We supply drives to builders of filling and packing machines for food and drug plants. Their customers hose the machines down every shift, and they ask us for a hygienic servo motor that needs no cover.

1. Output: 1 N m continuous at 6,700 rpm (about 700 W) and 4 N m peak, from our 400 V three-phase drive, in air of 40 °C, bolted to an aluminium plate of 254 × 254 × 6 mm.
2. Rotor inertia below 0.8 kg cm², as the machines start and stop for every pack.
3. Shaft load: 235 N radial at the middle of the shaft end, for 20,000 hours at 2,000 rpm.
4. Machine face: pilot 40 j6, 2.5 mm high; four M5 screws on a 63 mm circle; shaft end 9 j6 × 20 mm with its tip 30 mm from the face, a 3 mm key and an M3 end thread. The joint must keep water out.
5. Size: body at most 90 mm across and 280 mm behind the face; fittings at most 65 mm from the shaft's axis, cable apart. Mass at most 7 kg without cable.
6. Washing: IP69K, with hot jets, caustic and acid. Nothing outside may flake or hold water. The connector may be IP67.
7. Connection: our 14 mm cable, 1 m long, rated 105 °C, with a nine-position M23 connector.
8. Position: absolute over one turn, 18 bits, over the drive's two-wire link at 7 to 12 V.
9. An M6 port for dry air at up to 0.1 bar.
10. The seal at the shaft must be replaceable in the plant without opening the motor.
11. No brake now, but a braked version will follow in the same shell.
12. Volume 1,000 a year; works cost at most 1,200 euros. The maker is a precision turning and grinding shop with a small winding line. It has no foundry, and one fitter does final assembly with hand tools.

**Design reasoning**

**Torque in a slim rotor**

The drive must be direct: the shaft itself has to run at 6,700 rpm. For the motor I compare two proportions. At the brief's 90 mm, with 7.25 mm of wall, a stator could be 75.5 mm across. A 58 mm stator needs more length for the same torque, but torque follows diameter squared times length, while inertia follows the fourth power. My slim rotor is 30.4 mm over the magnets and 76.5 mm long. As a solid of 7.7 g/cm³ it weighs 0.43 kg and has 0.49 kg cm². The fat one would have 0.49 × (75.5/58)² = 0.83 kg cm² before its shaft ends, over the limit. I take the slim one; balance rings and shaft ends bring it to about 0.6.

At 1 N m the pull on the rotor's 31 mm surface is 1/(2π × 0.0155² × 0.0765) = 8.7 kPa, and four times that at peak. An outer rotor would also give the torque, but its stator would sit inside, away from the shell that has to cool it.

Twelve teeth carry one coil each, against ten poles. At top speed the field alternates at 5 × 6,700/60 = 558 Hz, so the stator sheets are 0.35 mm M270-35A. A motor holds 219 of them. At ten seconds a sheet, laser cutting would take 36 minutes a motor, so both stator and rotor sheets come from progressive dies. Each coil has 44 turns of 0.5 mm wire, and four coils lie in series in each phase. I estimate 305 V between leads at 6,700 rpm and 1.4 A at 1 N m, which suits the drive; both are to be tested.

The thirty magnets sit on flats in the rotor sheets, under a 0.3 mm aramid wrap. At top speed a 3.4 g magnet pulls outward with 0.0034 × 0.014 × 702² = 23 N. Ten in a row load the wrap with 234/2π = 37 N over 7.6 mm², about 5 MPa. The gap to the teeth is 0.5 mm.

**One shell without a front joint**

Aluminium would carry heat far better than stainless, but caustic attacks it bare and a coating can flake. The shell is polished 316. With no foundry, and at this volume, it is turned from bar.

A separate front flange would make assembly easy, but would add a seam where the jets strike. I make barrel and front in one piece and accept what follows: the stator goes in from the rear, and the front bearing goes in through the 28.5 mm bore of the shaft seal. That allows a 6001, 28 mm outside. It is the fixed bearing, with a shoulder and a circlip on each ring. A 6000 at the rear slides in its seat under a wave spring of about 40 N.

The load acts 34 mm in front of the front bearing's middle, and the bearings stand 165 mm apart. The front one takes 235 × 199/165 = 283 N, the rear one 48 N. With a rating of 5.1 kN, the front bearing's life is (5,100/283)³ × 10⁶/(60 × 2,000), about 49,000 hours. The shaft, also 316, is weakest where the 9.5 mm seal track meets the journal: 235 N × 27 mm over 84 mm³ is 75 MPa, before the notch effect of its 0.8 mm radius. At 4 N m the key presses with 4/0.0045 = 890 N on 11 × 1 mm of hub, about 80 MPa.

The shaft seal is PTFE on a hard-chromed track (the program leaves the chrome out), running at 3.3 m/s. A barb holds it, and the barb's 25° slope lets a puller bring it out from the front. Its rim flares to fill the chamfer of its bore; round a straight rim that chamfer would be a groove 0.5 mm deep, which holds water with the shaft upward. This makes the seal a special one, whose price is to be asked. A 3 mm O-ring round the mounting face stands 0.7 mm proud and closes the joint to the machine.

At the rear, cover screws would put heads and recesses in the jets. The cover screws on as a whole, M75 × 1.5, until its collar meets the floor of the housing's mouth. That metal stop sets a 1 mm seam, which a moulded silicone ring fills flush.

**Getting 76 W out through steel**

The warm copper loses about 27 W. With iron, magnets, seal lips, bearings and encoder I estimate 76 W at full torque and top speed. The stator is therefore shrunk into the housing with 0.06 mm and potted there. At 180 °C the 58 mm bore opens by 58 × 16 × 10⁻⁶ × 160 = 0.15 mm, so the core slides in.

Even if all the heat reached the plate, at about 1.4 W/K the mounting would rise only 76/1.4 = 54 K above the air. But steel conducts poorly, so part of the heat has to leave through the shell's own skin, which is hotter over the stator: I estimate 125 °C there and 134 °C in the winding. A thermistor at the end turns trips at 150 °C. Steel this hot burns at a touch, so a laser marks the hot-surface sign on both sides of the shell, over the stator. The mark is a dark tint of the steel itself, without depth (the program leaves it out), so it can't flake or hold water. The manual asks for a machine guard against touch, and for gloves or a wait once that is open. As the brief wants a motor without a cover, the buyer must be asked whether the machines can have this guard; until the answer is in, the burn hazard stays open. The cable stands only 105 °C, so it enters 180 mm behind the face, 53 mm past the core, where I expect 94 °C.

**Wires round a turning shaft**

A cable through the rear cover would twist whenever the cover is unscrewed, so it enters the housing's side. The gland's foot is round and smooth; a hexagon key inside its bore tightens it. Bare metal under the gland nut would let water into the thread, so the nut seats inside a flat silicone ring and squeezes it from 1.5 to 1.25 mm. A funnel in the gland's rubber, even one a little over 1 mm deep, would hold drops with the cable upward. The rubber's top therefore falls 1.4 mm from the cable to its rim, which stands 0.3 mm above the nut. A sprung ring joins the cable's braid to the gland.

Between stator and encoder stands the rear carrier, with bearing, encoder seat and three grommeted openings. It lies inside the sealed shell, so the cost aim puts it in free-cutting 303 instead of 316. An aluminium tube from its hub reaches 3 mm into the potting and keeps the leads off the shaft. Between hub and potting, 25 mm of the 58.5 mm bore hold only shaft, tube and leads, and are kept for a brake.

The encoder, its claw coupling, the connectors, bearings, shaft seal and O-rings are bought. The end insulators are moulded in PPS with 1° of draft, and the gland's rubber insert is pressed. All five M4 cap screws are 12 mm long and all four M3 ones are 6 mm, so the fitter can't mix lengths.

Assembly runs mostly from the rear. The wound stator is shrunk in and potted, then the front bearing and its circlip go in. The gland and cable follow, with all wires led out of the mouth and through the carrier. The rotor enters between the centres of a guide that hold it against the magnets' pull; the carrier follows while the wires are drawn taut. Then come shaft circlip, encoder, plugs, cover, shaft seal and port plug. For service the cover gives access to the encoder and connectors. The potted stator can't be rewound.

**Against the brief**

1. Output: to be tested. The skin estimate has no margin over the 125 °C I aim at, so the first heat run must confirm full torque at top speed. Peak torque needs a test as well.
2. Inertia: met, about 0.6 kg cm² against 0.8.
3. Shaft load: met for the bearings' fatigue, with 49,000 hours at the front one against 20,000. How long their grease lasts at the motor's heat isn't shown, and must be worked out with the bearing maker before release; the shaft's fatigue life at its notch is to be tested. The same load held at 6,700 rpm would leave about 14,500.
4. Machine face: met as drawn, with a pilot 40 j6 × 2.5 mm, four M5 threads on 63 mm, a shaft end 9 j6 × 20 mm with its tip at 30 mm, a 3 mm key and an M3 end thread. Its O-ring joint is to be tested.
5. Size and mass: met. The body is 81.5 mm across (limit 90) and 253.5 mm long (280), the gland reaches 60.7 mm from the axis (65), and the mass is 6.2 kg (7). Part of the length is the brake's room.
6. Washing: not met at the connector; the rest is to be tested. The gland's rubber slopes away from the cable, the shaft seal fills the chamfer round it, and the joint under the gland nut has its own ring. Apart from seals, cable, the chromed seal track and the plated connector, the outside is bare stainless steel. IP69K and the life of the chrome, of the silicone seals and of the hot-surface sign in caustic and acid are to be tested. The connector's nickel can flake, which the brief forbids: it takes a connector of bare stainless steel, or the buyer's consent, which is still to be asked. The connector is IP67 and must stay out of the jets.
7. Connection: met with the specified cable, 14 mm, 105 °C and 1 m long (drawn as a stub), and a nine-position M23 connector. Its temperature at the gland is to be tested.
8. Position: the bought encoder is specified as absolute over one turn, with 18 bits, on two wires at 7 to 12 V. Whether it speaks the drive's protocol has to be settled with the buyer before it is ordered.
9. Air port: M6 thread met; tightness at 0.1 bar to be tested.
10. Shaft seal: comes out from the front; a change in the plant is to be tested.
11. Brake: room is kept, but the brake and the leads round it aren't yet designed. Their fit in the 25 mm must be worked out before the shell is released.
12. Cost: not costed. The works cost at 1,000 a year, dies and moulds included, must be worked out against the 1,200 euros before release. The 303 carrier, the stamped sheets and the bought encoder serve it.

design.py (build123d, millimetres) builds the pieces and their assembly, and ends with product, the parts list, where each made piece names the folder of its shop programs. Its other words: bodies: what moves as one, the first standing still; joins: how the copies of a body hold; joints: a tree, each at 0 in the pose drawn; flexible: thin and springy; cables: drawn only; order: each copy with the way it comes from, and how far; show: about six seconds of the product at work; stands: false if it is held, hung or bolted down; mounted: what a wall, door or bench holds; in_place: wound, tied or threaded where it sits; yearly: how many are made in a year; spec: the ratings, loads, sizes and flows of such a product; drives: what moves each axis; tools: tool points with their payload; tolerances: datums, sizes and fits that matter, by piece. Part 1 of 3:

FILE: design.py
"""The motor's own frame has z along the shaft, z = 0 on the mounting face and +y toward the cable.
Half sections are lists of (radius, z); a third number rounds that corner."""
import math

from build123d import *


def polar(radius, angle):
    return radius * math.cos(math.radians(angle)), radius * math.sin(math.radians(angle))


def turned(x, y, angle):
    return polar(math.hypot(x, y), math.degrees(math.atan2(y, x)) + angle)


def tan(angle):
    return math.tan(math.radians(angle))


PITCH = {3: 0.5, 4: 0.7, 5: 0.8, 6: 1}  # ISO coarse threads
FINE_PITCH = 1.5  # cover and gland threads
FINE_DEPTH = 0.8  # from the major to the minor radius of a tapped fine thread
RELIEF_DEPTH = 1.1  # under the major radius of a male fine thread
RELIEF_OVER = 0.2  # over the major radius of a female one
LEAD_IN = 0.5  # chamfer on bores, spigots and shaft ends
EDGE = 0.3  # broken edge
ROOT = 0.4  # radius in turned inside corners

# Housing, outside
PILOT_D, PILOT_H, PILOT_ROUND = 40, 2.5, 0.8
BOLT_CIRCLE, BOLT_D, BOLT_ANGLE = 63, 5, 45
BOLT_DEPTH = 10
FACE_D, RING_SEAT_D, RING_SEAT_L = 73.8, 72.4, 2.3  # the dovetail keeps the face O-ring on
FACE_RING_D, FACE_RING_CORD = 73, 3  # as fitted
FACE_RING_FREE = 71  # 3% of stretch holds it on its seat
RIM_D, RIM_L, FLARE_ANGLE, RIM_ROUND, FLARE_ROUND = 79.5, 8, 30, 3, 6
BARREL_D, STEP_Z, STEP_ROUND = 72.5, -160, 4
REAR_D, HOUSING_END = 81.5, -232
AXIS_HEIGHT = REAR_D / 2
GLAND_Z, FLAT_H, FLAT_L = -180, 35.25, 44  # the flat ends in 45 degree walls
PORT_ANGLE, PORT_FLAT_H, PORT_FLAT_L = 135, 40.2, 15
PORT_D = 6  # air port M6
GLAND_THREAD = 20  # M20 x 1.5, EN 60423

# Bearings (bore, outside, width) and their rings
FRONT_BEARING, FRONT_BEARING_Z = (12, 28, 8), -18  # 6001, fixed
REAR_BEARING, REAR_BEARING_Z = (10, 26, 8), -183  # 6000, sliding
INNER_RING_WALL, OUTER_RING_WALL, BEARING_GAP, BEARING_SEAL_SINK, BALL_D, BALL_PLAY = 2.5, 2.8, 0.3, 0.3, 4.8, 0.03
# Warm, the fit and the austenitic shaft take up to 0.017 of the front bearing's clearance and 0.013 of the rear one's; class C4 has 0.018 and 0.014 at least.
JOURNAL_FIT, SLIDING_FIT = 0.003, 0.02  # k5 on the shaft, H7 for the ring that slides
CLIP_Z, CLIP_PLAY = FRONT_BEARING_Z + FRONT_BEARING[2], 0.1
BORE_CLIP_T, BORE_CLIP_GROOVE, BORE_CLIP_B, BORE_CLIP_LUG, BORE_CLIP_HOLE, BORE_CLIP_GAP = 1.2, 29.4, 2.9, 4.8, 2, 5.4  # DIN 472
SHAFT_CLIP_T, SHAFT_CLIP_GROOVE, SHAFT_CLIP_B, SHAFT_CLIP_LUG, SHAFT_CLIP_HOLE, SHAFT_CLIP_GAP = 1, 11.5, 1.8, 3.3, 1.7, 3.3  # DIN 471
WAVE_OD, WAVE_ID, WAVE_T, WAVE_FREE, WAVE_H = 25.6, 21.4, 0.3, 3.18, 1.4  # 22 N/mm, 40 N at this height
WAVE_PRESS = 0.15  # drawn into each of its seats
SHOULDER_BORE = 23

# Shaft seal
SEAL_D, LIP_ROOT_D, LIP_H, LIP_T = 28.5, 13, 3, 0.3
SEAL_L, SEAL_WALL, SEAL_GRIP = 7, 1.6, 0.06
LIP_PRESS = 0.15  # the lips are drawn into the track that they press on
SEAL_BARB, SEAL_BARB_L, SEAL_GROOVE, SEAL_GROOVE_L = 0.3, 1.4, 29.4, 1.2  # PTFE creeps, so a barb holds it
SEAL_RAMP = 25  # degrees to the axis, on barb and groove: a puller cams the seal out for its change
SEAL_RING_D, SEAL_RING_CORD, SEAL_RING_Z, SEAL_RING_DEPTH, SEAL_RING_W = 26.5, 1, -2.8, 0.8, 1.3  # and an O-ring seals its rim

# Stator: 12 teeth
STACKS = 3
STATOR_SHEET, STATOR_STACK = 0.35, 73  # the stack is pressed to its length within 0.3
CORE_L = STACKS * STATOR_STACK * STATOR_SHEET
CORE_Z, STATOR_TURN = -50, 130  # the core's front face; where the first tooth points
STATOR_D, STATOR_BORE, SHRINK_FIT = 58, 32, 0.06  # goes in at 180 C; the shell gives up 0.024 of the fit at 125 C
TEETH, TOOTH_W, TOOTH_TIP, TOOTH_ROOT, SLOT_MOUTH, SLOT_ROUND = 12, 4.6, 17.4, 25.2, 2, 0.25
TOOTH_ANGLE = 360 / TEETH
PEGS, PEG_R, PEG_HOLE, PEG_D, PEG_L = 3, 26.4, 1.6, 1.5, 2.5
LINER_T, LINER_PROUD, WEDGE_T = 0.25, 2.5, 0.5  # the liners stand out of the core, into the insulators' rebates
REBATE_H, REBATE_PLAY, REBATE_FLARE = LINER_PROUD + 0.3, 0.05, 0.25
INSULATOR_D, INSULATOR_BORE, INSULATOR_T, INSULATOR_WALL, WALL_H, DRAFT = 55, 32.6, REBATE_H + 0.8, 1.5, 8, 1
CHEEK_W, CHEEK_T, INSULATOR_ROUND, CROWN_ROUND = 6.4, 1, 0.3, 0.6
POST_W, POST_R = 7, 25.1
PILLAR_W, INSULATOR_H = 5.4, 11  # three pillars carry the connection ring
TAB_W, TAB_T, TAB_H, TAB_R, TAB_ANGLE = 3, 1.1, 2.6, 26.65, 45
END_TURN, END_TURN_ROUND, NEEDLE_GAP = 3.5, 3, 1.2
WIRE_D, TURNS, COIL_OHMS = 0.5, 44, 0.72  # IEC 60317 wire with grade 2 enamel
TERMINAL_D, TERMINAL_R, TERMINAL_SPREAD, TERMINAL_DEPTH, TERMINAL_PROUD = 0.8, 26.2, 2, 3, 0.8
WING_BITE, WING_T, WING_START, WING_END = 0.05, 0.12, 0.6, 2.2  # four swaged wings cut their way into the post, and don't stretch it
WRAP_BORE, WRAP_H, WRAP_RISE = TERMINAL_D + 0.06, 2, 0.3  # three turns of each coil end round its terminal pin
BOARD_D, BOARD_BORE, BOARD_T, NOTCH_W, NOTCH_R = 56, 35, 1.6, 3.6, 25.9
COIL_HOLE, LEAD_HOLE, LEAD_R, LEAD_ANGLES = 1.1, 1.4, 19.6, (-10, 5, 20)
PROBE_D, PROBE_L, PROBE_HOLE, PROBE_R, PROBE_ANGLE, PROBE_TIP = 2.8, 14, 3, 23.6, 105, 6.4
POTTING_L, POTTING_MOUTH = 16, 34.4  # beyond each end of the core; the funnel at its rear
BOARD_Z = -CORE_L - INSULATOR_H - BOARD_T  # from the core's front face

# Housing, inside
WALL_Z, UNDERCUT, UNDERCUT_L = CORE_Z + POTTING_L, 0.5, 3
END_TURN_BORE = INSULATOR_D + 1.5  # clears a gate vestige of 0.5 on the insulator's rim
SEAT_END, REAR_BORE = CORE_Z - CORE_L - 1.5, 58.5  # behind the stator lies the room of the optional brake
CARRIER_Z, SPIGOT_BORE, SPIGOT_BORE_L = -208, 59, 7
CARRIER_CIRCLE, CARRIER_SCREW, CARRIER_SCREW_L, CARRIER_TAP_DEPTH = 66, 4, 12, 9
SPRING_PIN_D, SPRING_PIN_L, SPRING_PIN_WALL, SPRING_PIN_CHAMFER, SPRING_PIN_SLOT = 3, 10, 0.6, 0.6, 0.36  # ISO 8752, as fitted
SPRING_PIN_DEPTH, SPRING_PIN_CLEAR = 6, 3.2
COVER_THREAD, THREAD_END, THREAD_RELIEF = 75, -218, 3.5  # M75 x 1.5
CARRIER_BORE = COVER_THREAD - 2 * FINE_DEPTH
MOUTH_D, MOUTH_L, MOUTH_FLARE = 77.5, 5.2, 0.4  # the mouth's floor is the cover's stop

# Rear cover and its seal
SEAM, COVER_L, COVER_CONE, COVER_ROUND = 1, 18.5, 2, 5
COVER_Z = HOUSING_END - SEAM
COVER_BORE, COVER_FLOOR, SPIGOT_L, NECK_L = 68, 15, 15, 2.5
NECK_D = COVER_THREAD - 2 * RELIEF_DEPTH
STOP_D, STOP_Z = MOUTH_D - 0.2, SEAM + MOUTH_L  # the collar that seats in the housing sets the seam within 0.05
COVER_GROOVE_D, COVER_GROOVE_L = 75, 4.8  # leaves the seal room to swell inward
COVER_SEAL_T, COVER_SEAL_LEG_D, COVER_SEAL_L = 1.3, 78.1, 3  # squeezed 23% in the seam and 19% in the mouth

# Shaft
SHAFT_D, SHAFT_TIP, EXTENSION_L = 9, 30, 20  # IEC 60072 shaft end 9 x 20
TRACK_D, END_THREAD, END_SINK = 9.5, 3, 4.3  # DIN 332 centre hole with M3
END_THREAD_L = 9
KEY_W, KEY_L, KEY_Z, KEY_DEPTH, KEY_EDGE, KEY_FIT = 3, 14, 21, 1.8, 0.2, 0.02  # DIN 6885 A; the keyway is P9, and grips the key
KEYWAY_W = KEY_W - KEY_FIT
JOURNAL_START, TRACK_ROUND, FRONT_NECK_D, COLLAR_D, COLLAR_L = -7, 0.8, 15, 20, 4
REAR_NECK_D, SHAFT_END, CENTRE_D = 14, -200, 3
SET_FLAT_DEPTH, SET_FLAT_L = 0.6, 8

# Rotor: 10 poles
ROTOR_SHEET, ROTOR_STACK = 0.5, 51
STACK_L = ROTOR_STACK * ROTOR_SHEET
ROTOR_L = STACKS * STACK_L
ROTOR_BORE, ROTOR_FIT = 17, 0.03
POLES, POLE_FLAT, RIB_D, POCKET_W = 10, 12.6, 27.6, 7.3
TONGUE_W, TONGUE_R, GROOVE_W, GROOVE_R = 2.9, 7.5, 3, 7.3
MAGNET_W, MAGNET_D, MAGNET_L, WRAP_T = 7.2, 30.4, 25.4, 0.3
BALANCE_D, BALANCE_T, BALANCE_FIT = 30, 4, 0.05  # shrunk on
BALANCE_BORE = ROTOR_BORE + ROTOR_FIT - BALANCE_FIT
CORE_SEAT_START, CORE_SEAT_END = CORE_Z + BALANCE_T, CORE_Z - ROTOR_L - BALANCE_T - 1.5
GROOVE_END = CORE_SEAT_END - 4

# Rear carrier, from the face that seats in the housing
FLANGE_D, FLANGE_T, SCREW_CLEAR = 73, 5, 4.5
CARRIER_SPIGOT_L, SPIGOT_PLAY, HUB_D, HUB_L, HUB_ROUND = 6, 0.03, 36, 40, 1
GUARD_D, GUARD_BORE, GUARD_L, GUARD_SEAT_L, GUARD_FIT = 32, 29, 33.5, 5, 0.07  # covers the shaft from the hub into the potting
GUARD_START = HUB_L - GUARD_SEAT_L
SPRING_SEAT = REAR_BEARING_Z - WAVE_H - CARRIER_Z
WINDOW_R, WINDOW_L, WINDOW_W = 23.7, 16, 7
CABLE_WINDOW, LEAD_WINDOW = 90, STATOR_TURN + LEAD_ANGLES[1]  # angles
GROMMET_WALL, GROMMET_LIP = 0.6, 0.6
PLATE_T = FLANGE_T + CARRIER_SPIGOT_L
SENSOR_HOLE, SENSOR_ANGLE = 5, (STATOR_TURN + PROBE_ANGLE) % 360
EARTH_SCREW, EARTH_SCREW_L, EARTH_R, EARTH_ANGLE = CARRIER_SCREW, CARRIER_SCREW_L, 25, 40
SPRING_WASHER_OD, SPRING_WASHER_S, SPRING_WASHER_B = 7.6, 0.9, 1.5  # DIN 127 B, pressed flat
SMALL_SCREW, SMALL_SCREW_L = 3, 6  # for encoder and phase socket; each thread has one length of cap screw
FLOOR_Z = CARRIER_Z - FLANGE_T

# Encoder and coupling
ENCODER_D, ENCODER_L, ENCODER_SPIGOT, ENCODER_SEAT, ENCODER_PLAY, ENCODER_ROUND = 38, 23.7, 2, 2.5, 0.02, 2
EAR_SPAN, EAR_PITCH, EAR_W, EAR_T, EAR_HOLE, EAR_FLUTE = 49.5, 43.5, 11, 3, 3.5, 3.2
ENCODER_HUB_D, ENCODER_HUB_T, ENCODER_HUB_Z, ENCODER_SHAFT_D, ENCODER_SHAFT_L = 20.5, 5.5, 9.5, 10, 12
CLAWS, CLAW_D, CLAW_R, CLAW_L, CLAW_GRIP, CLAW_TIP = 4, 4, 8.5, 6, 0.1, 0.8
CLAW_RING_T, CLAW_RING_BORE = 1.7, 12
COUPLING_D, COUPLING_WEB, COUPLING_HOLE, COUPLING_BORE_L, SET_SCREW_L = 21, 0.8, 7, 8, 6
SET_SCREW_Z = SHAFT_END + COUPLING_BORE_L / 2
ENCODER_SOCKET_R, ENCODER_SOCKET_L, SIGNAL_PLUG_W, SIGNAL_PLUG_L, SIGNAL_PITCH = 14, 4, 3.6, 6, 2
DATA_PLUG, SENSOR_PLUG = (135, 8), (180, 6)  # angle, length
CABLE_CLIPS, CABLE_CLIP_W, CABLE_CLIP_T = ((10, 6, 4.3), (-55, 8, 3.3)), 5, 0.8  # angle, radius, height

# Phase connector and earth lug
SOCKET_ANGLE, SOCKET_R, POLE_H = 290, 25, 12  # it lies beside the encoder; the middle pole's height over the carrier
SOCKET_L, SOCKET_W, SOCKET_H = 21, 5.6, 19.5
SOCKET_EARS, SOCKET_EAR_OUT, SOCKET_EAR_W, SOCKET_EAR_T, SOCKET_EAR_HOLE = 12, 6.2, 6, 1.5, 3.4
PLUG_L, PLUG_W, PLUG_H, PLUG_DEPTH, POLE_PITCH, WIRE_ENTRY = 13, 3.8, 15, 8, 4.2, 3
PLUG_KEY, PLUG_GRIP = 1, 0.02
MATED_L = SOCKET_L + PLUG_H - PLUG_DEPTH
LUG_D, LUG_HOLE, LUG_T, LUG_REACH, LUG_BARREL_D, LUG_H = 8, 4.3, 0.75, 6, 3.3, 9

# Cable gland, heights from the flat
GLAND_D, GLAND_SEAL_GAP, GLAND_FOOT_H, GLAND_BODY_H = 37.5, 1.25, 5, 7
NUT_D, NUT_SKIRT_H, NUT_NECK_D, NUT_NECK_H, NUT_CROWN_H, GLAND_H, NUT_ROUND = 35.5, 10.5, 32.6, 14, 22, 23.6, 2
NUT_HOLE, NUT_FLATS, NUT_FLAT_H, NUT_SCOOP_R = 20.4, 30, 17.5, 4
GLAND_THREAD_L, GLAND_STOP_D, GLAND_SEAL_T = 7.5, 31, 1.5
NUT_THREAD, GLAND_SPIGOT_H, NUT_SHOULDER_H, GLAND_RELIEF = 26, 16, 20.5, 2.5  # M26 x 1.5
GLAND_BORE, SHIELD_BORE, SHIELD_Z, SHIELD_L, CONE_D, CONE_Z = 12.3, 16, 3, 7, 21, 10
GLAND_SOCKET, GLAND_SINK = 12.1, 1.2  # a 12 mm hexagon key sets the body with 20 N m, and the nut takes 8
INSERT_PROUD, INSERT_RISE = 0.3, 1.5  # over the nut, and from there up to the cable, so that drops run off
INSERT_D, INSERT_SQUEEZE, INSERT_PRESS = 23.6, 0.4, 0.7

# Port plug, heights from its flat
PLUG_COLLAR_D, PLUG_SEAL_GAP, PLUG_COLLAR_H, PLUG_CONE_H, PLUG_TOP, PLUG_FLATS = 11.4, 0.8, 1.7, 3.2, 8.2, 8
PLUG_SHANK_L, PLUG_RELIEF_D, PLUG_RELIEF_L = 10, 4.4, 2.5  # DIN 76 undercut
PLUG_SEAL_T, PLUG_STOP_D = 1, 8  # tightened with 1.5 N m onto its metal stop

# Cable and M23 connector. CONNECTOR_Z is the height of the connector's foot from the motor's axis; its own heights count from that foot. The cable is sold 1 m long; this is a stub
CABLE_D, CONNECTOR_Z = 14, 104.5
BRAID_D, BRAID_BORE, JACKET_START, CABLE_ENTRY = 12, 11.2, 9, 20
POWER_D, SIGNAL_D, SENSOR_D = 2, 1.3, 1  # 18, 22 and 26 AWG
CLAMP_NUT_D, CLAMP_NUT_L, CLAMP_NUT_FLATS, CLAMP_FLAT_L = 27, 18.5, 25, 6.5
GRIP_D, GRIP_Z, GRIP_L, GRIP_FLAT, GRIP_NOTCH, GRIP_NOTCH_Z, GRIP_NOTCH_L = 26.6, 19.5, 37, 12.4, 11, 8, 9.5
FLUTE_R, FLUTE_DEPTH, FLUTE_ANGLE, GRIP_BLEND, GRIP_CHAMFER = 4, 0.9, 33, 3, 0.7
CONNECTOR_L, SHELL_D, SHELL_BORE = 72, 21.4, 20.2
GROMMET_START, SHELL_START, CLAMP_THREAD, CLAMP_PITCH = 2, 8, 22, 1  # M22 x 1
BEAD_D, BEAD_START, BEAD_CREST, BEAD_END, NOSE_D, NOSE_END = 22.8, 57.2, 58.8, 60.5, 22.2, 66.5
LINER_BORE, LINER_FLOOR, LINER_START, LINER_KEY = 19, 59, 48, 1.2
BARRIER_T, BARRIER_H, BARRIER_RING, BARRIER_REACH, BARRIER_ANGLES = 0.7, 1.5, 4.2, 7.4, (-122, -60, 0, 60, 122)
PIN_TIP, POWER_PIN_D, SIGNAL_PIN_D = 69.5, 2.5, 1.5
PIN_COLLAR, PIN_COLLAR_Z, PIN_COLLAR_L = 0.3, 54, 1.5
POWER_PINS = {"U": (0, -5.2), "V": (4.3, -2.6), "W": (4.3, 2.6), "earth": (0, 5.2)}
SIGNAL_PINS = {"data +": (-3.8, 0), "data -": (0, 0)}
EMPTY_POSITIONS = [(-5, -3), (-6.5, 0), (-5, 3)]  # the brake's two and the reserved one take no pin

HOUSING_FRONT = [
    (SEAL_D / 2 + EDGE, PILOT_H), (PILOT_D / 2, PILOT_H, PILOT_ROUND), (PILOT_D / 2, 0, ROOT), (FACE_D / 2, 0, EDGE),
    (RING_SEAT_D / 2, -RING_SEAT_L, ROOT), (RIM_D / 2, -RING_SEAT_L, EDGE), (RIM_D / 2, -RIM_L, RIM_ROUND),
    (BARREL_D / 2, -RIM_L - (RIM_D - BARREL_D) / 2 / tan(FLARE_ANGLE), FLARE_ROUND), (BARREL_D / 2, STEP_Z, STEP_ROUND),
    (REAR_D / 2, STEP_Z - (REAR_D - BARREL_D) / 2, STEP_ROUND), (REAR_D / 2, HOUSING_END)]
HOUSING_REAR_BORE = [
    (MOUTH_D / 2 + MOUTH_FLARE, HOUSING_END), (MOUTH_D / 2, HOUSING_END + 1), (MOUTH_D / 2, HOUSING_END + MOUTH_L),
    (COVER_THREAD / 2, HOUSING_END + MOUTH_L), (COVER_THREAD / 2, THREAD_END), (COVER_THREAD / 2 + RELIEF_OVER, THREAD_END),
    (COVER_THREAD / 2 + RELIEF_OVER, THREAD_END + THREAD_RELIEF), (CARRIER_BORE / 2, THREAD_END + THREAD_RELIEF), (CARRIER_BORE / 2, CARRIER_Z),
    (SPIGOT_BORE / 2 + LEAD_IN, CARRIER_Z), (SPIGOT_BORE / 2, CARRIER_Z + LEAD_IN), (SPIGOT_BORE / 2, CARRIER_Z + SPIGOT_BORE_L),
    (REAR_BORE / 2, CARRIER_Z + SPIGOT_BORE_L + LEAD_IN), (REAR_BORE / 2, SEAT_END - 1), (STATOR_D / 2, SEAT_END),
    (STATOR_D / 2, CORE_Z - UNDERCUT_L), (STATOR_D / 2 + UNDERCUT, CORE_Z - 1), (STATOR_D / 2 + UNDERCUT, CORE_Z, UNDERCUT), (END_TURN_BORE / 2, CORE_Z),
    (END_TURN_BORE / 2, WALL_Z, 1), (SHOULDER_BORE / 2, WALL_Z)]
SEAL_FLOOR = PILOT_H - SEAL_L
HOUSING_FRONT_BORE = [
    (SEAL_D / 2 + EDGE, PILOT_H), (SEAL_D / 2, PILOT_H - LEAD_IN), (SEAL_D / 2, SEAL_FLOOR), (FRONT_BEARING[1] / 2, SEAL_FLOOR - LEAD_IN),
    (FRONT_BEARING[1] / 2, FRONT_BEARING_Z), (SHOULDER_BORE / 2, FRONT_BEARING_Z)]
BARB_GROOVE = [
    (SEAL_D / 2, SEAL_FLOOR + SEAL_GROOVE_L + (SEAL_GROOVE - SEAL_D) / 2 / tan(SEAL_RAMP)), (SEAL_GROOVE / 2, SEAL_FLOOR + SEAL_GROOVE_L),
    (SEAL_GROOVE / 2, SEAL_FLOOR), (SEAL_D / 2, SEAL_FLOOR)]
COVER_OUTSIDE = [(0, -COVER_L - COVER_CONE), (REAR_D / 2, -COVER_L, COVER_ROUND), (REAR_D / 2, 0)]
COVER_SPIGOT = [
    (NECK_D / 2, SPIGOT_L), (COVER_THREAD / 2, SPIGOT_L - RELIEF_DEPTH), (COVER_THREAD / 2, STOP_Z + NECK_L), (NECK_D / 2, STOP_Z + NECK_L), (NECK_D / 2, STOP_Z)]
COVER_COLLAR = [
    (STOP_D / 2 - EDGE, STOP_Z), (STOP_D / 2, STOP_Z - EDGE), (STOP_D / 2, COVER_GROOVE_L), (COVER_GROOVE_D / 2, COVER_GROOVE_L), (COVER_GROOVE_D / 2, 0)]
COVER_INSIDE = [(COVER_BORE / 2 + EDGE, SPIGOT_L), (COVER_BORE / 2, SPIGOT_L - EDGE), (COVER_BORE / 2, -COVER_FLOOR, 2), (0, -COVER_FLOOR)]
FRONT_JOURNAL_D, REAR_JOURNAL_D, CORE_SEAT_D = FRONT_BEARING[0] + JOURNAL_FIT, REAR_BEARING[0] + JOURNAL_FIT, ROTOR_BORE + ROTOR_FIT
COUPLING_SEAT_D = REAR_BEARING[0] - 0.03
SHAFT_FRONT = [
    (SHAFT_D / 2 - LEAD_IN, SHAFT_TIP), (SHAFT_D / 2, SHAFT_TIP - LEAD_IN), (SHAFT_D / 2, SHAFT_TIP - EXTENSION_L),
    (TRACK_D / 2, SHAFT_TIP - EXTENSION_L - LEAD_IN), (TRACK_D / 2, JOURNAL_START, TRACK_ROUND), (FRONT_JOURNAL_D / 2 - EDGE, JOURNAL_START),
    (FRONT_JOURNAL_D / 2, JOURNAL_START - LEAD_IN), (FRONT_JOURNAL_D / 2, FRONT_BEARING_Z), (FRONT_NECK_D / 2, FRONT_BEARING_Z),
    (FRONT_NECK_D / 2, CORE_SEAT_START + COLLAR_L + (COLLAR_D - FRONT_NECK_D) / 2), (COLLAR_D / 2, CORE_SEAT_START + COLLAR_L),
    (COLLAR_D / 2, CORE_SEAT_START)]
SHAFT_REAR = [
    (COUPLING_SEAT_D / 2 - LEAD_IN, SHAFT_END), (COUPLING_SEAT_D / 2, SHAFT_END + LEAD_IN), (COUPLING_SEAT_D / 2, REAR_BEARING_Z - 2),
    (REAR_JOURNAL_D / 2, REAR_BEARING_Z - 1), (REAR_JOURNAL_D / 2, REAR_BEARING_Z + REAR_BEARING[2]), (REAR_NECK_D / 2, REAR_BEARING_Z + REAR_BEARING[2]),
    (REAR_NECK_D / 2, CORE_SEAT_END - 3), (CORE_SEAT_D / 2, CORE_SEAT_END), (CORE_SEAT_D / 2, CORE_SEAT_START)]
CARRIER_SPIGOT_D, CARRIER_SEAT_D = SPIGOT_BORE - SPIGOT_PLAY, REAR_BEARING[1] + SLIDING_FIT
CARRIER_OUTSIDE = [
    (HUB_D / 2 - LEAD_IN, HUB_L), (HUB_D / 2, HUB_L - LEAD_IN), (HUB_D / 2, CARRIER_SPIGOT_L, HUB_ROUND), (CARRIER_SPIGOT_D / 2 - LEAD_IN, CARRIER_SPIGOT_L),
    (CARRIER_SPIGOT_D / 2, CARRIER_SPIGOT_L - LEAD_IN), (CARRIER_SPIGOT_D / 2, 0), (FLANGE_D / 2 - LEAD_IN, 0), (FLANGE_D / 2, -LEAD_IN),
    (FLANGE_D / 2, EDGE - FLANGE_T), (FLANGE_D / 2 - EDGE, -FLANGE_T)]
CARRIER_REAR_BORE = [
    (ENCODER_D / 2 + EDGE, -FLANGE_T), (ENCODER_D / 2, LEAD_IN - FLANGE_T), (ENCODER_D / 2, ENCODER_SEAT - FLANGE_T),
    (SHOULDER_BORE / 2, ENCODER_SEAT - FLANGE_T)]
CARRIER_FRONT_BORE = [
    (GUARD_D / 2 + EDGE, HUB_L), (GUARD_D / 2, HUB_L - LEAD_IN), (GUARD_D / 2, GUARD_START), (CARRIER_SEAT_D / 2 + LEAD_IN, GUARD_START),
    (CARRIER_SEAT_D / 2, GUARD_START - 1), (CARRIER_SEAT_D / 2, SPRING_SEAT), (SHOULDER_BORE / 2, SPRING_SEAT)]
SOCKET_SCREWS = [turned(SOCKET_R + SOCKET_EAR_OUT, side * SOCKET_EARS / 2, SOCKET_ANGLE) for side in (-1, 1)]
CARRIER_TAPS = [
    *[(SMALL_SCREW, side * EAR_PITCH / 2, 0) for side in (-1, 1)], *[(SMALL_SCREW, x, y) for x, y in SOCKET_SCREWS], (EARTH_SCREW, *polar(EARTH_R, EARTH_ANGLE))]
GLAND_FOOT = [
    (GLAND_THREAD / 2 - 1, -GLAND_THREAD_L), (GLAND_THREAD / 2, 1 - GLAND_THREAD_L), (GLAND_THREAD / 2, -GLAND_RELIEF),
    (GLAND_THREAD / 2 - RELIEF_DEPTH, -GLAND_RELIEF), (GLAND_THREAD / 2 - RELIEF_DEPTH, 0), (GLAND_STOP_D / 2, 0),
    (GLAND_STOP_D / 2, GLAND_SEAL_GAP), (GLAND_D / 2, GLAND_SEAL_GAP)]
GLAND_TOP = [
    (NUT_THREAD / 2 - 1, GLAND_SPIGOT_H), (NUT_THREAD / 2, GLAND_SPIGOT_H - 1), (NUT_THREAD / 2, GLAND_BODY_H + GLAND_RELIEF),
    (NUT_THREAD / 2 - RELIEF_DEPTH, GLAND_BODY_H + GLAND_RELIEF), (NUT_THREAD / 2 - RELIEF_DEPTH, GLAND_BODY_H), (NUT_D / 2, GLAND_BODY_H),
    (GLAND_D / 2, GLAND_FOOT_H, 2)]
GLAND_INSIDE = [
    (CONE_D / 2, GLAND_SPIGOT_H), (SHIELD_BORE / 2, CONE_Z), (SHIELD_BORE / 2, SHIELD_Z), (GLAND_BORE / 2 + GLAND_SINK, SHIELD_Z),
    (GLAND_BORE / 2, SHIELD_Z - GLAND_SINK), (GLAND_BORE / 2, GLAND_SINK - GLAND_THREAD_L), (GLAND_BORE / 2 + GLAND_SINK, -GLAND_THREAD_L)]
NUT_OUTSIDE = [
    (NUT_HOLE / 2, GLAND_H), (NUT_NECK_D / 2, NUT_CROWN_H, NUT_ROUND), (NUT_NECK_D / 2, NUT_NECK_H, 3), (NUT_D / 2, NUT_SKIRT_H, 3),
    (NUT_D / 2, GLAND_BODY_H + GLAND_SEAL_GAP), (GLAND_STOP_D / 2, GLAND_BODY_H + GLAND_SEAL_GAP), (GLAND_STOP_D / 2, GLAND_BODY_H)]
NUT_RELIEF_H = NUT_SHOULDER_H - THREAD_RELIEF
NUT_INSIDE = [
    (NUT_THREAD / 2, GLAND_BODY_H), (NUT_THREAD / 2, NUT_RELIEF_H), (NUT_THREAD / 2 + RELIEF_OVER, NUT_RELIEF_H), (NUT_THREAD / 2 + RELIEF_OVER, NUT_SHOULDER_H),
    (NUT_HOLE / 2, NUT_SHOULDER_H)]
PLUG_CORNERS = 9.2
PLUG_HEAD = [
    (PLUG_FLATS / 2 - EDGE, PLUG_TOP), (PLUG_CORNERS / 2, PLUG_TOP - LEAD_IN), (PLUG_CORNERS / 2, PLUG_CONE_H), (PLUG_COLLAR_D / 2, PLUG_COLLAR_H),
    (PLUG_COLLAR_D / 2, PLUG_SEAL_GAP)]
PLUG_SHANK = [
    (PORT_D / 2 - 0.7, -PLUG_SHANK_L), (PORT_D / 2, 0.7 - PLUG_SHANK_L), (PORT_D / 2, -PLUG_RELIEF_L), (PLUG_RELIEF_D / 2, -PLUG_RELIEF_L),
    (PLUG_RELIEF_D / 2, 0), (PLUG_STOP_D / 2, 0), (PLUG_STOP_D / 2, PLUG_SEAL_GAP)]


def outline(corners, plane=Plane.XY):
    """A sketch through the corners, rounded where a corner has a radius."""
    with BuildSketch(plane) as sketch:
        with BuildLine():
            Polyline(*[corner[:2] for corner in corners], close=True)
        make_face()
        for x, y, radius in [corner for corner in corners if len(corner) == 3]:
            fillet(sketch.vertices().sort_by_distance((x, y, 0))[0], radius)
    return sketch.sketch


def half_section(corners):
    return outline(corners, Plane.XZ)


def tube_section(outer, inner, start, end):
    return half_section([(inner / 2, start), (outer / 2, start), (outer / 2, end), (inner / 2, end)])


def drill_depth(d, thread_depth):
    """A blind tapped hole is drilled three pitches deeper than its thread."""
    return thread_depth + 3 * PITCH[d]


def radial_plane(angle, radius, z):
    """Its normal points away from the motor's axis, its x along the shaft."""
    return Plane(origin=(*polar(radius, angle), z), x_dir=(0, 0, 1), z_dir=(*polar(1, angle), 0))


def slot_corners(inset=0):
    """A stator slot about +x, open to the bore; inset leaves the liner's thickness on its walls."""
    side, tip, root, half = TOOTH_W / 2 + inset, TOOTH_TIP + inset, TOOTH_ROOT - inset, TOOTH_ANGLE / 2
    rounding = () if inset else (SLOT_ROUND,)
    lip = tip / math.cos(math.radians(half)) - SLOT_MOUTH / 2 * tan(half)
    flank = [(STATOR_BORE / 2 - 1, -SLOT_MOUTH / 2), (lip, -SLOT_MOUTH / 2), (*turned(tip, side, -half), *rounding), (*turned(root, side, -half), *rounding)]
    return [*flank, (root / math.cos(math.radians(half)), 0), *[(x, -y, *r) for x, y, *r in flank[::-1]]]


def make_housing():
    with BuildPart() as housing:
        revolve(half_section([*HOUSING_FRONT, *HOUSING_REAR_BORE, *HOUSING_FRONT_BORE[:0:-1]]), Axis.Z)
        revolve(tube_section(BORE_CLIP_GROOVE, SHOULDER_BORE, CLIP_Z, CLIP_Z + BORE_CLIP_T + CLIP_PLAY), Axis.Z, mode=Mode.SUBTRACT)
        revolve(half_section(BARB_GROOVE), Axis.Z, mode=Mode.SUBTRACT)
        rise = REAR_D / 2 - FLAT_H + 1
        flat = [(FLAT_H + up, GLAND_Z + side * (FLAT_L / 2 + up)) for side, up in ((-1, rise), (-1, 0), (1, 0), (1, rise))]
        extrude(outline(flat, Plane.YZ), REAR_D / 2, both=True, mode=Mode.SUBTRACT)
        with Locations(radial_plane(90, FLAT_H, GLAND_Z)):
            Hole(GLAND_THREAD / 2, FLAT_H / 2)
        with Locations(radial_plane(PORT_ANGLE, PORT_FLAT_H, GLAND_Z)):
            Box(PORT_FLAT_L, PORT_FLAT_L, 1, align=(Align.CENTER, Align.CENTER, Align.MIN), mode=Mode.SUBTRACT)
            Hole(PORT_D / 2, PORT_FLAT_H / 2)
        with PolarLocations(BOLT_CIRCLE / 2, 4, BOLT_ANGLE):
            Hole(BOLT_D / 2, BOLT_DEPTH)
            Hole((BOLT_D - PITCH[BOLT_D]) / 2, drill_depth(BOLT_D, BOLT_DEPTH))
        with Locations((0, 0, CARRIER_Z)):
            with PolarLocations(CARRIER_CIRCLE / 2, 4, BOLT_ANGLE):
                Hole(CARRIER_SCREW / 2, CARRIER_TAP_DEPTH)
                Hole((CARRIER_SCREW - PITCH[CARRIER_SCREW]) / 2, drill_depth(CARRIER_SCREW, CARRIER_TAP_DEPTH))
            with Locations((CARRIER_CIRCLE / 2, 0)):
                Hole(SPRING_PIN_D / 2, SPRING_PIN_DEPTH)
    return housing.part


def make_rear_cover():
    with BuildPart() as cover:
        revolve(half_section([*COVER_OUTSIDE, *COVER_COLLAR[::-1], *COVER_SPIGOT[::-1], *COVER_INSIDE]), Axis.Z)
    return cover.part


def make_cover_seal():
    """L section, captive in the cover's groove: its band fills the seam, and its leg seals radially in the housing's mouth."""
    squeeze = (COVER_SEAL_T - SEAM) / 2
    with BuildPart() as seal:
        revolve(half_section([
            (COVER_GROOVE_D / 2, -squeeze), (REAR_D / 2, -squeeze), (REAR_D / 2, SEAM + squeeze), (COVER_SEAL_LEG_D / 2, SEAM + squeeze),
            (COVER_SEAL_LEG_D / 2, COVER_SEAL_L - LEAD_IN, LEAD_IN), (STOP_D / 2 - EDGE, COVER_SEAL_L), (COVER_GROOVE_D / 2, COVER_SEAL_L)]), Axis.Z)
    return seal.part


def make_o_ring(bore, cord):
    with BuildPart() as ring:
        Torus((bore + cord) / 2, cord / 2)
    return ring.part


def make_shaft_seal():
    """The outer lip turns the jets away, the inner one keeps the grease in. Its rim fills the bore's chamfer, flush with the pilot at z = 0."""
    outer, track, crest = (SEAL_D + SEAL_GRIP) / 2, TRACK_D / 2 - LIP_PRESS, SEAL_BARB_L - SEAL_L
    with BuildPart() as seal:
        revolve(half_section([
            (track, LIP_H), (track + LIP_T, LIP_H), (LIP_ROOT_D / 2, 0, 2), (SEAL_D / 2 + EDGE, 0), (outer, -LEAD_IN), (outer, crest + SEAL_BARB / tan(SEAL_RAMP)),
            (outer + SEAL_BARB, crest), (SEAL_D / 2 + 0.1, -SEAL_L), (outer - SEAL_WALL, -SEAL_L),
            (outer - SEAL_WALL, -SEAL_WALL), (LIP_ROOT_D / 2, -SEAL_WALL), (track + LIP_T, -SEAL_WALL - LIP_H),
            (track, -SEAL_WALL - LIP_H), (track, -LIP_H - 1), (track + 1, -SEAL_WALL / 2), (track, LIP_H - 1)]), Axis.Z)
        revolve(tube_section(SEAL_GROOVE, SEAL_D - 2 * SEAL_RING_DEPTH, SEAL_RING_Z - SEAL_RING_W / 2, SEAL_RING_Z + SEAL_RING_W / 2), Axis.Z, mode=Mode.SUBTRACT)
    return seal.part


def make_shaft():
    with BuildPart() as shaft:
        revolve(half_section([(0, SHAFT_TIP), *SHAFT_FRONT, *SHAFT_REAR[::-1], (0, SHAFT_END)]), Axis.Z)
        revolve(tube_section(FRONT_NECK_D, SHAFT_CLIP_GROOVE, CLIP_Z, CLIP_Z + SHAFT_CLIP_T + CLIP_PLAY), Axis.Z, mode=Mode.SUBTRACT)
        with Locations((0, 0, SHAFT_TIP)):
            CounterSinkHole(END_THREAD / 2, END_SINK / 2, END_THREAD_L, 60)
            Hole((END_THREAD - PITCH[END_THREAD]) / 2, drill_depth(END_THREAD, END_THREAD_L))
        revolve(half_section([(0, SHAFT_END), (CENTRE_D / 2, SHAFT_END), (0, SHAFT_END + CENTRE_D / 2 / tan(30))]), Axis.Z, mode=Mode.SUBTRACT)
        with BuildSketch(radial_plane(90, SHAFT_D / 2 - KEY_DEPTH, KEY_Z)):
            SlotOverall(KEY_L, KEYWAY_W)
        with BuildSketch(radial_plane(90, GROOVE_R, (CORE_Z + GROOVE_END) / 2)):  # takes the rotor sheets' tongues
            SlotCenterToCenter(CORE_Z - GROOVE_END, GROOVE_W)
        with BuildSketch(radial_plane(90, COUPLING_SEAT_D / 2 - SET_FLAT_DEPTH, SHAFT_END + SET_FLAT_L / 2)):
            Rectangle(SET_FLAT_L, COUPLING_SEAT_D)
        extrude(amount=KEY_W, mode=Mode.SUBTRACT)
    return shaft.part


def make_key():
    with BuildPart() as key:
        with BuildSketch():
            SlotOverall(KEY_L, KEY_W)
        extrude(amount=KEY_W)
        chamfer(key.edges().filter_by(Plane.XY), KEY_EDGE)
    return key.part


def make_inner_ring(bearing):
    bore, outside, width = bearing
    with BuildPart() as ring:
        revolve(tube_section(bore + 2 * INNER_RING_WALL, bore, 0, width), Axis.Z)
        chamfer(ring.edges().filter_by(GeomType.CIRCLE).group_by(SortBy.RADIUS)[0], EDGE)
        with Locations((0, 0, width / 2)):
            Torus((bore + outside) / 4, BALL_D / 2 + BALL_PLAY, mode=Mode.SUBTRACT)
    return ring.part


def make_outer_ring(bearing):
    # The balls and the two shields, which don't rub, are one body with it
    bore, outside, width = bearing
    with BuildPart() as ring:
        revolve(tube_section(outside, outside - 2 * OUTER_RING_WALL, 0, width), Axis.Z)
        chamfer(ring.edges().filter_by(GeomType.CIRCLE).group_by(SortBy.RADIUS)[-1], EDGE)
        revolve(tube_section(outside - 2 * OUTER_RING_WALL, bore + 2 * (INNER_RING_WALL + BEARING_GAP), BEARING_SEAL_SINK, width - BEARING_SEAL_SINK), Axis.Z)
        with Locations((0, 0, width / 2)):
            Torus((bore + outside) / 4, BALL_D / 2)
    return ring.part


def make_bore_circlip():
    outer = BORE_CLIP_GROOVE / 2
    reach, across = outer - BORE_CLIP_LUG + BORE_CLIP_HOLE, BORE_CLIP_GAP / 2 + BORE_CLIP_HOLE
    turn = math.asin(across / reach)
    with BuildPart() as ring:
        with BuildSketch() as flat:
            Circle(outer + BORE_CLIP_B)
            with Locations((0, -0.2 * BORE_CLIP_B)):
                Circle(outer - 0.8 * BORE_CLIP_B, mode=Mode.SUBTRACT)
            with Locations(Rot(Z=math.degrees(turn)) * Pos(-BORE_CLIP_GAP / 4, -outer)):
                Rectangle(2 * BORE_CLIP_HOLE + BORE_CLIP_GAP / 2, 2 * BORE_CLIP_LUG)
            mirror(about=Plane.YZ)
            Circle(outer, mode=Mode.INTERSECT)
            Rectangle(BORE_CLIP_GAP, 2 * outer, align=(Align.CENTER, Align.MAX), mode=Mode.SUBTRACT)
            fillet(flat.vertices(), 0.2 * BORE_CLIP_B)
            with Locations(*[(side * across, -reach * math.cos(turn)) for side in (-1, 1)]):
                Circle(BORE_CLIP_HOLE / 2, mode=Mode.SUBTRACT)
        extrude(amount=BORE_CLIP_T)
    return ring.part


def make_shaft_circlip():
    inner, across = SHAFT_CLIP_GROOVE / 2, SHAFT_CLIP_GAP / 2 + SHAFT_CLIP_HOLE
    down = math.sqrt((inner + SHAFT_CLIP_LUG - SHAFT_CLIP_HOLE) ** 2 - across**2)
    with BuildPart() as ring:
        with BuildSketch() as flat:
            with Locations((0, 0.2 * SHAFT_CLIP_B)):
                Circle(inner + 0.8 * SHAFT_CLIP_B)
            with Locations((-across, -0.6 * inner), (across, -0.6 * inner)):
                Rectangle(2 * SHAFT_CLIP_HOLE, inner + SHAFT_CLIP_LUG, align=(Align.CENTER, Align.MAX))
            Circle(inner + SHAFT_CLIP_LUG, mode=Mode.INTERSECT)
            Circle(inner, mode=Mode.SUBTRACT)
            Rectangle(SHAFT_CLIP_GAP, inner + 2 * SHAFT_CLIP_LUG, align=(Align.CENTER, Align.MAX), mode=Mode.SUBTRACT)
            fillet(flat.vertices(), 0.15 * SHAFT_CLIP_B)
            with Locations((-across, -down), (across, -down)):
                Circle(SHAFT_CLIP_HOLE / 2, mode=Mode.SUBTRACT)
        extrude(amount=SHAFT_CLIP_T)
    return ring.part


def make_wave_spring():
    wave = (WAVE_H - WAVE_T) / 2 + WAVE_PRESS
    rims = [Edge.make_spline([(*polar(d / 2, a), wave + polar(wave, 3 * a)[0]) for a in range(0, 360, 10)], periodic=True) for d in (WAVE_ID, WAVE_OD)]
    with BuildPart() as spring:
        extrude(Face.make_surface_from_curves(*rims), WAVE_T, dir=(0, 0, 1))
    return spring.part


# Places in the stator, from the core's front face
INSULATOR_PLACES = [Location(), Pos(0, 0, -CORE_L) * Rot(X=180)]
TOOTH_PLACES = [Rot(Z=k * TOOTH_ANGLE) for k in range(TEETH)]
SLOT_PLACES = [Rot(Z=(k + 0.5) * TOOTH_ANGLE) for k in range(TEETH)]
TERMINAL_PLACES = [tooth * Pos(TERMINAL_R, side * TERMINAL_SPREAD) for tooth in TOOTH_PLACES for side in (-1, 1)]
TERMINAL_Z = TERMINAL_DEPTH - WALL_H - CORE_L
PROBE_PLACE = Pos(*polar(PROBE_R, PROBE_ANGLE), -CORE_L - PROBE_TIP)


def make_stator_lamination():
    slot = outline(slot_corners())
    with BuildPart() as sheet:
        with BuildSketch():
            Circle((STATOR_D + SHRINK_FIT) / 2)
            Circle(STATOR_BORE / 2, mode=Mode.SUBTRACT)
            with PolarLocations(0, TEETH, TOOTH_ANGLE / 2):
                add(slot, mode=Mode.SUBTRACT)
            with PolarLocations(PEG_R, PEGS):
                Circle(PEG_HOLE / 2, mode=Mode.SUBTRACT)
        extrude(amount=STATOR_SHEET)
    return sheet.part


def make_slot_liner():
    with BuildPart() as liner:
        with BuildSketch(Plane.XY.offset(LINER_PROUD)):
            add(outline(slot_corners()))
            add(outline(slot_corners(LINER_T)), mode=Mode.SUBTRACT)
        extrude(amount=-CORE_L - 2 * LINER_PROUD)
    return liner.part


def make_slot_wedge():
    """Lies on the liner's two lips and shuts the slot's mouth."""
    half, side = TOOTH_ANGLE / 2, TOOTH_W / 2 + LINER_T
    under, over = (
        [turned(x, side, -half), (x / math.cos(math.radians(half)), 0), turned(x, -side, half)] for x in (TOOTH_TIP + LINER_T, TOOTH_TIP + LINER_T + WEDGE_T))
    with BuildPart() as wedge:
        extrude(outline([*over, *under[::-1]], Plane.XY.offset(LINER_PROUD)), CORE_L + 2 * LINER_PROUD, dir=(0, 0, -1))
    return wedge.part


def make_end_insulator():
    """z = 0 lies on the core. The liners end in its rebates, under a ledge. The coils lie between its cheeks and its posts, which take the terminal pins."""
    slot, lean = outline(slot_corners(LINER_T)), (WALL_H - INSULATOR_T) * tan(DRAFT)
    outer, inner, bore = INSULATOR_D / 2, INSULATOR_D / 2 - INSULATOR_WALL, INSULATOR_BORE / 2
    cheek = half_section([
        (bore, 0), (bore, INSULATOR_T), (bore + lean, WALL_H), (bore + CHEEK_T - lean, WALL_H),
        (bore + CHEEK_T, INSULATOR_T, INSULATOR_ROUND), (TOOTH_TIP + LINER_T, INSULATOR_T), (TOOTH_TIP + LINER_T, 0)])
    post = half_section([(POST_R, INSULATOR_T), (POST_R + lean, WALL_H), (TAB_R, WALL_H), (TAB_R, INSULATOR_T)])
    rebate = [outline(slot_corners(-REBATE_FLARE)), outline(slot_corners(-REBATE_PLAY), Plane.XY.offset(REBATE_H))]
    with BuildPart() as insulator:
        revolve(half_section([
            (bore, 0), (outer, 0), (outer - WALL_H * tan(DRAFT), WALL_H), (inner + lean, WALL_H), (inner, INSULATOR_T), (bore, INSULATOR_T)]), Axis.Z)
        with BuildSketch():
            with Locations(*SLOT_PLACES):
                add(slot)
        extrude(amount=WALL_H, mode=Mode.SUBTRACT)
        flanks = insulator.edges().filter_by_position(Axis.Z, INSULATOR_T - 0.01, INSULATOR_T + 0.01).filter_by(GeomType.LINE)
        fillet(flanks.group_by(SortBy.LENGTH)[-1], CROWN_ROUND)  # the wire is pulled over these
        for tooth in TOOTH_PLACES:
            extrude(tooth * cheek, CHEEK_W / 2, both=True)
            extrude(tooth * post, POST_W / 2, both=True)
        for gap in SLOT_PLACES:
            loft([gap * section for section in rebate], ruled=True, mode=Mode.SUBTRACT)
        with BuildSketch(Plane.XY.offset(WALL_H)):
            with Locations(*TERMINAL_PLACES):
                Circle(TERMINAL_D / 2)
        extrude(amount=-TERMINAL_DEPTH, mode=Mode.SUBTRACT)
        for width, top in ((PILLAR_W, INSULATOR_H), (TAB_W, INSULATOR_H + TAB_H)):
            with BuildSketch(Plane.XY.offset(WALL_H)):
                with PolarLocations(TAB_R, PEGS, -TAB_ANGLE):
                    Rectangle(TAB_T, width)
            extrude(amount=top - WALL_H, taper=DRAFT)
        with BuildSketch():
            with PolarLocations(PEG_R, PEGS):
                Circle(PEG_D / 2)
        extrude(amount=-PEG_L)
    return insulator.part


def make_terminal_pin():
    """z = 0 is the floor of its hole; its point leads into the connection ring."""
    length, radius = TERMINAL_DEPTH + INSULATOR_H - WALL_H + BOARD_T + TERMINAL_PROUD, TERMINAL_D / 2
    wing = half_section([(0, -WING_START), (radius - WING_BITE, -WING_START), (radius + WING_BITE, -WING_START - LEAD_IN), (radius + WING_BITE, -WING_END), (0, -WING_END)])
    with BuildPart() as pin:
        revolve(half_section([(0, 0), (radius / 2, 0), (radius, -EDGE), (radius, LEAD_IN - length), (radius / 2, -length), (0, -length)]), Axis.Z)
        for angle in range(45, 360, 90):
            extrude(Rot(Z=angle) * wing, WING_T / 2, both=True)
    return pin.part

def make_coil():
    """Round the tooth at +x; each end is wrapped and soldered round a terminal pin."""
    # The turns are one body, and neighbours are wound in opposite senses
    reach, wrap = INSULATOR_T + END_TURN, -CORE_L - WALL_H - WRAP_RISE
    flank = [(x, x * tan(TOOTH_ANGLE / 2) - NEEDLE_GAP / 2) for x in (TOOTH_TIP + LINER_T + WEDGE_T, TOOTH_ROOT - LINER_T)]
    pins = [(TERMINAL_R, side * TERMINAL_SPREAD) for side in (-1, 1)]
    with BuildPart() as coil:
        extrude(outline([*flank, *[(x, -y) for x, y in flank[::-1]]], Plane.XY.offset(reach)), CORE_L + 2 * reach, dir=(0, 0, -1))
        fillet([edge for edge in coil.edges().filter_by(Plane.XY) if abs(edge.center().Y) > 1], END_TURN_ROUND)
        with BuildSketch(Plane.YZ):
            with Locations((0, -CORE_L / 2)):
                RectangleRounded(TOOTH_W + 2 * LINER_T, CORE_L + 2 * INSULATOR_T, CROWN_ROUND)
        extrude(amount=TOOTH_ROOT, mode=Mode.SUBTRACT)
        for x, y in pins:
            with Locations(Location((x - WRAP_BORE / 2, y, wrap - WRAP_H / 2), (0, -45, 0))):
                Cylinder(WIRE_D / 2, END_TURN + LEAD_IN, align=(Align.CENTER, Align.CENTER, Align.MIN))
        for d, mode in ((WRAP_BORE + 2 * WIRE_D, Mode.ADD), (WRAP_BORE, Mode.SUBTRACT)):
            with BuildSketch(Plane.XY.offset(wrap)):
                with Locations(*pins):
                    Circle(d / 2)
            extrude(amount=-WRAP_H, mode=mode)
    return coil.part


def make_connection_ring():
    with BuildPart() as board:
        with BuildSketch():
            Circle(BOARD_D / 2)
            Circle(BOARD_BORE / 2, mode=Mode.SUBTRACT)
            with PolarLocations(NOTCH_R + NOTCH_W / 2, PEGS, TAB_ANGLE):
                RectangleRounded(NOTCH_W, NOTCH_W, 0.5, mode=Mode.SUBTRACT)
            with Locations(*TERMINAL_PLACES):
                Circle(COIL_HOLE / 2, mode=Mode.SUBTRACT)
            with Locations(*[polar(LEAD_R, angle) for angle in LEAD_ANGLES]):
                Circle(LEAD_HOLE / 2, mode=Mode.SUBTRACT)
            with Locations(polar(PROBE_R, PROBE_ANGLE)):
                Circle(PROBE_HOLE / 2, mode=Mode.SUBTRACT)
        extrude(amount=BOARD_T)
    return board.part


def make_thermistor():
    with BuildPart() as probe:
        revolve(half_section([(0, 0), (PROBE_D / 2, 0, 1), (PROBE_D / 2, -PROBE_L), (0, -PROBE_L)]), Axis.Z)
    return probe.part


def make_potting():
    """Fills the slots and the room round the end turns. Its PTFE mandrel swells onto the teeth in the oven, shrinks free and leaves to the rear, the way that the bore widens."""
    slot, insulator, coil, wedge, probe = outline(slot_corners(LINER_T)), make_end_insulator(), make_coil(), make_slot_wedge(), make_thermistor()
    rebated = tube_section(INSULATOR_D, INSULATOR_BORE, 0, REBATE_H)
    bore, seat_end, end = STATOR_BORE / 2, SEAT_END - CORE_Z, -CORE_L - POTTING_L
    with BuildPart() as potting:
        revolve(half_section([(bore, 0), (END_TURN_BORE / 2, 0), (END_TURN_BORE / 2, POTTING_L, 1), (bore - POTTING_L * tan(DRAFT), POTTING_L)]), Axis.Z)
        revolve(half_section([
            (bore, -CORE_L), (STATOR_D / 2, -CORE_L), (STATOR_D / 2, seat_end), (REAR_BORE / 2, seat_end - 1), (REAR_BORE / 2, end),
            (POTTING_MOUTH / 2, end), (bore + WALL_H * tan(DRAFT), -CORE_L - WALL_H)]), Axis.Z)
        for place in INSULATOR_PLACES:
            revolve(place * rebated, Axis.Z, mode=Mode.SUBTRACT)
        for start, length, inside in ((0, -CORE_L, STATOR_BORE), (0, REBATE_H, INSULATOR_BORE), (-CORE_L, -REBATE_H, INSULATOR_BORE)):
            with BuildSketch(Plane.XY.offset(start)):
                with Locations(*SLOT_PLACES):
                    add(slot)
                Circle(inside / 2, mode=Mode.SUBTRACT)
            extrude(amount=length)
        add([place * insulator for place in INSULATOR_PLACES], mode=Mode.SUBTRACT)
        add([*[place * coil for place in TOOTH_PLACES], PROBE_PLACE * probe], mode=Mode.SUBTRACT)
        add([place * wedge for place in SLOT_PLACES], mode=Mode.SUBTRACT)
        revolve(tube_section(BOARD_D, BOARD_BORE, BOARD_Z, BOARD_Z + BOARD_T), Axis.Z, mode=Mode.SUBTRACT)
        with BuildSketch(Plane.XY.offset(TERMINAL_Z)):
            with Locations(*TERMINAL_PLACES):
                Circle(WRAP_BORE / 2)
        extrude(amount=BOARD_Z - TERMINAL_PROUD - TERMINAL_Z, mode=Mode.SUBTRACT)
        with BuildSketch(Plane.XY.offset(BOARD_Z)):
            with Locations(*[polar(LEAD_R, angle) for angle in LEAD_ANGLES]):
                Circle(POWER_D / 2 + 0.05)
        extrude(amount=-POTTING_L, mode=Mode.SUBTRACT)
    return potting.part


def make_rotor_lamination():
    """A pocket for each magnet, and a tongue that runs in the shaft's groove."""
    with BuildPart() as sheet:
        with BuildSketch():
            Circle(RIB_D / 2)
            with PolarLocations(POLE_FLAT + POCKET_W / 2, POLES):
                Rectangle(POCKET_W, POCKET_W, mode=Mode.SUBTRACT)
            Circle(ROTOR_BORE / 2, mode=Mode.SUBTRACT)
            with Locations((0, TONGUE_R)):
                Rectangle(TONGUE_W, TONGUE_W, align=(Align.CENTER, Align.MIN))
        extrude(amount=ROTOR_SHEET)
    return sheet.part


def make_magnet():
    with BuildPart() as magnet:
        with BuildSketch():
            Circle(MAGNET_D / 2)
            with Locations((POLE_FLAT, 0)):
                Rectangle(MAGNET_W, MAGNET_W, align=(Align.MIN, Align.CENTER), mode=Mode.INTERSECT)
        extrude(amount=MAGNET_L / 2, both=True)
    return magnet.part


def make_rotor_wrap():
    with BuildPart() as wrap:
        revolve(tube_section(MAGNET_D + 2 * WRAP_T, MAGNET_D, 0, -ROTOR_L), Axis.Z)
    return wrap.part


def make_balance_ring():
    with BuildPart() as ring:
        revolve(tube_section(BALANCE_D, BALANCE_BORE, 0, BALANCE_T), Axis.Z)
        chamfer(ring.edges().filter_by(GeomType.CIRCLE), LEAD_IN)
    return ring.part


WINDOW_PLACES = [Rot(Z=angle - 90) * Pos(0, WINDOW_R) for angle in (CABLE_WINDOW, LEAD_WINDOW)]


def make_rear_carrier():
    with BuildPart() as carrier:
        revolve(half_section([*CARRIER_OUTSIDE, *CARRIER_REAR_BORE, *CARRIER_FRONT_BORE[::-1]]), Axis.Z)
        with BuildSketch():
            with PolarLocations(CARRIER_CIRCLE / 2, 4, BOLT_ANGLE):
                Circle(SCREW_CLEAR / 2)
            with Locations((CARRIER_CIRCLE / 2, 0)):
                Circle(SPRING_PIN_CLEAR / 2)
            with Locations(*WINDOW_PLACES):
                SlotOverall(WINDOW_L, WINDOW_W)
            with Locations(polar(PROBE_R, SENSOR_ANGLE)):
                Circle(SENSOR_HOLE / 2)
            for d, x, y in CARRIER_TAPS:
                with Locations((x, y)):
                    Circle(d / 2)
        extrude(amount=HUB_L, both=True, mode=Mode.SUBTRACT)
    return carrier.part


def make_lead_guard():
    """Pressed into the carrier's hub; it keeps every wire off the turning shaft."""
    with BuildPart() as guard:
        revolve(tube_section(GUARD_D + GUARD_FIT, GUARD_BORE, 0, GUARD_L), Axis.Z)
        chamfer(guard.edges().filter_by(GeomType.CIRCLE), LEAD_IN)
    return guard.part


def make_grommet(length, width):
    """Lines an opening of the carrier; z = 0 is the carrier's rear face."""
    with BuildPart() as grommet:
        for grow, start, height, mode in (
                (0, 0, PLATE_T, Mode.ADD), (GROMMET_LIP, 0, -1, Mode.ADD), (GROMMET_LIP, PLATE_T, 1, Mode.ADD), (-GROMMET_WALL, -1, PLATE_T + 2, Mode.SUBTRACT)):
            with BuildSketch(Plane.XY.offset(start)):
                if length > width:
                    SlotOverall(length + 2 * grow, width + 2 * grow)
                else:
                    Circle(width / 2 + grow)
            extrude(amount=height, mode=mode)
    return grommet.part


def plug_section(length, width):
    """A plug's outline, keyed by two cut corners."""
    x, y = length / 2, width / 2
    return outline([(-x, -y), (x, -y), (x, y - PLUG_KEY), (x - PLUG_KEY, y), (PLUG_KEY - x, y), (-x, y - PLUG_KEY)])


def socket_place(angle):
    """The floor of a socket in the encoder's back."""
    return Pos(*polar(ENCODER_SOCKET_R, angle), ENCODER_SOCKET_L - ENCODER_L) * Rot(Z=angle - 90)
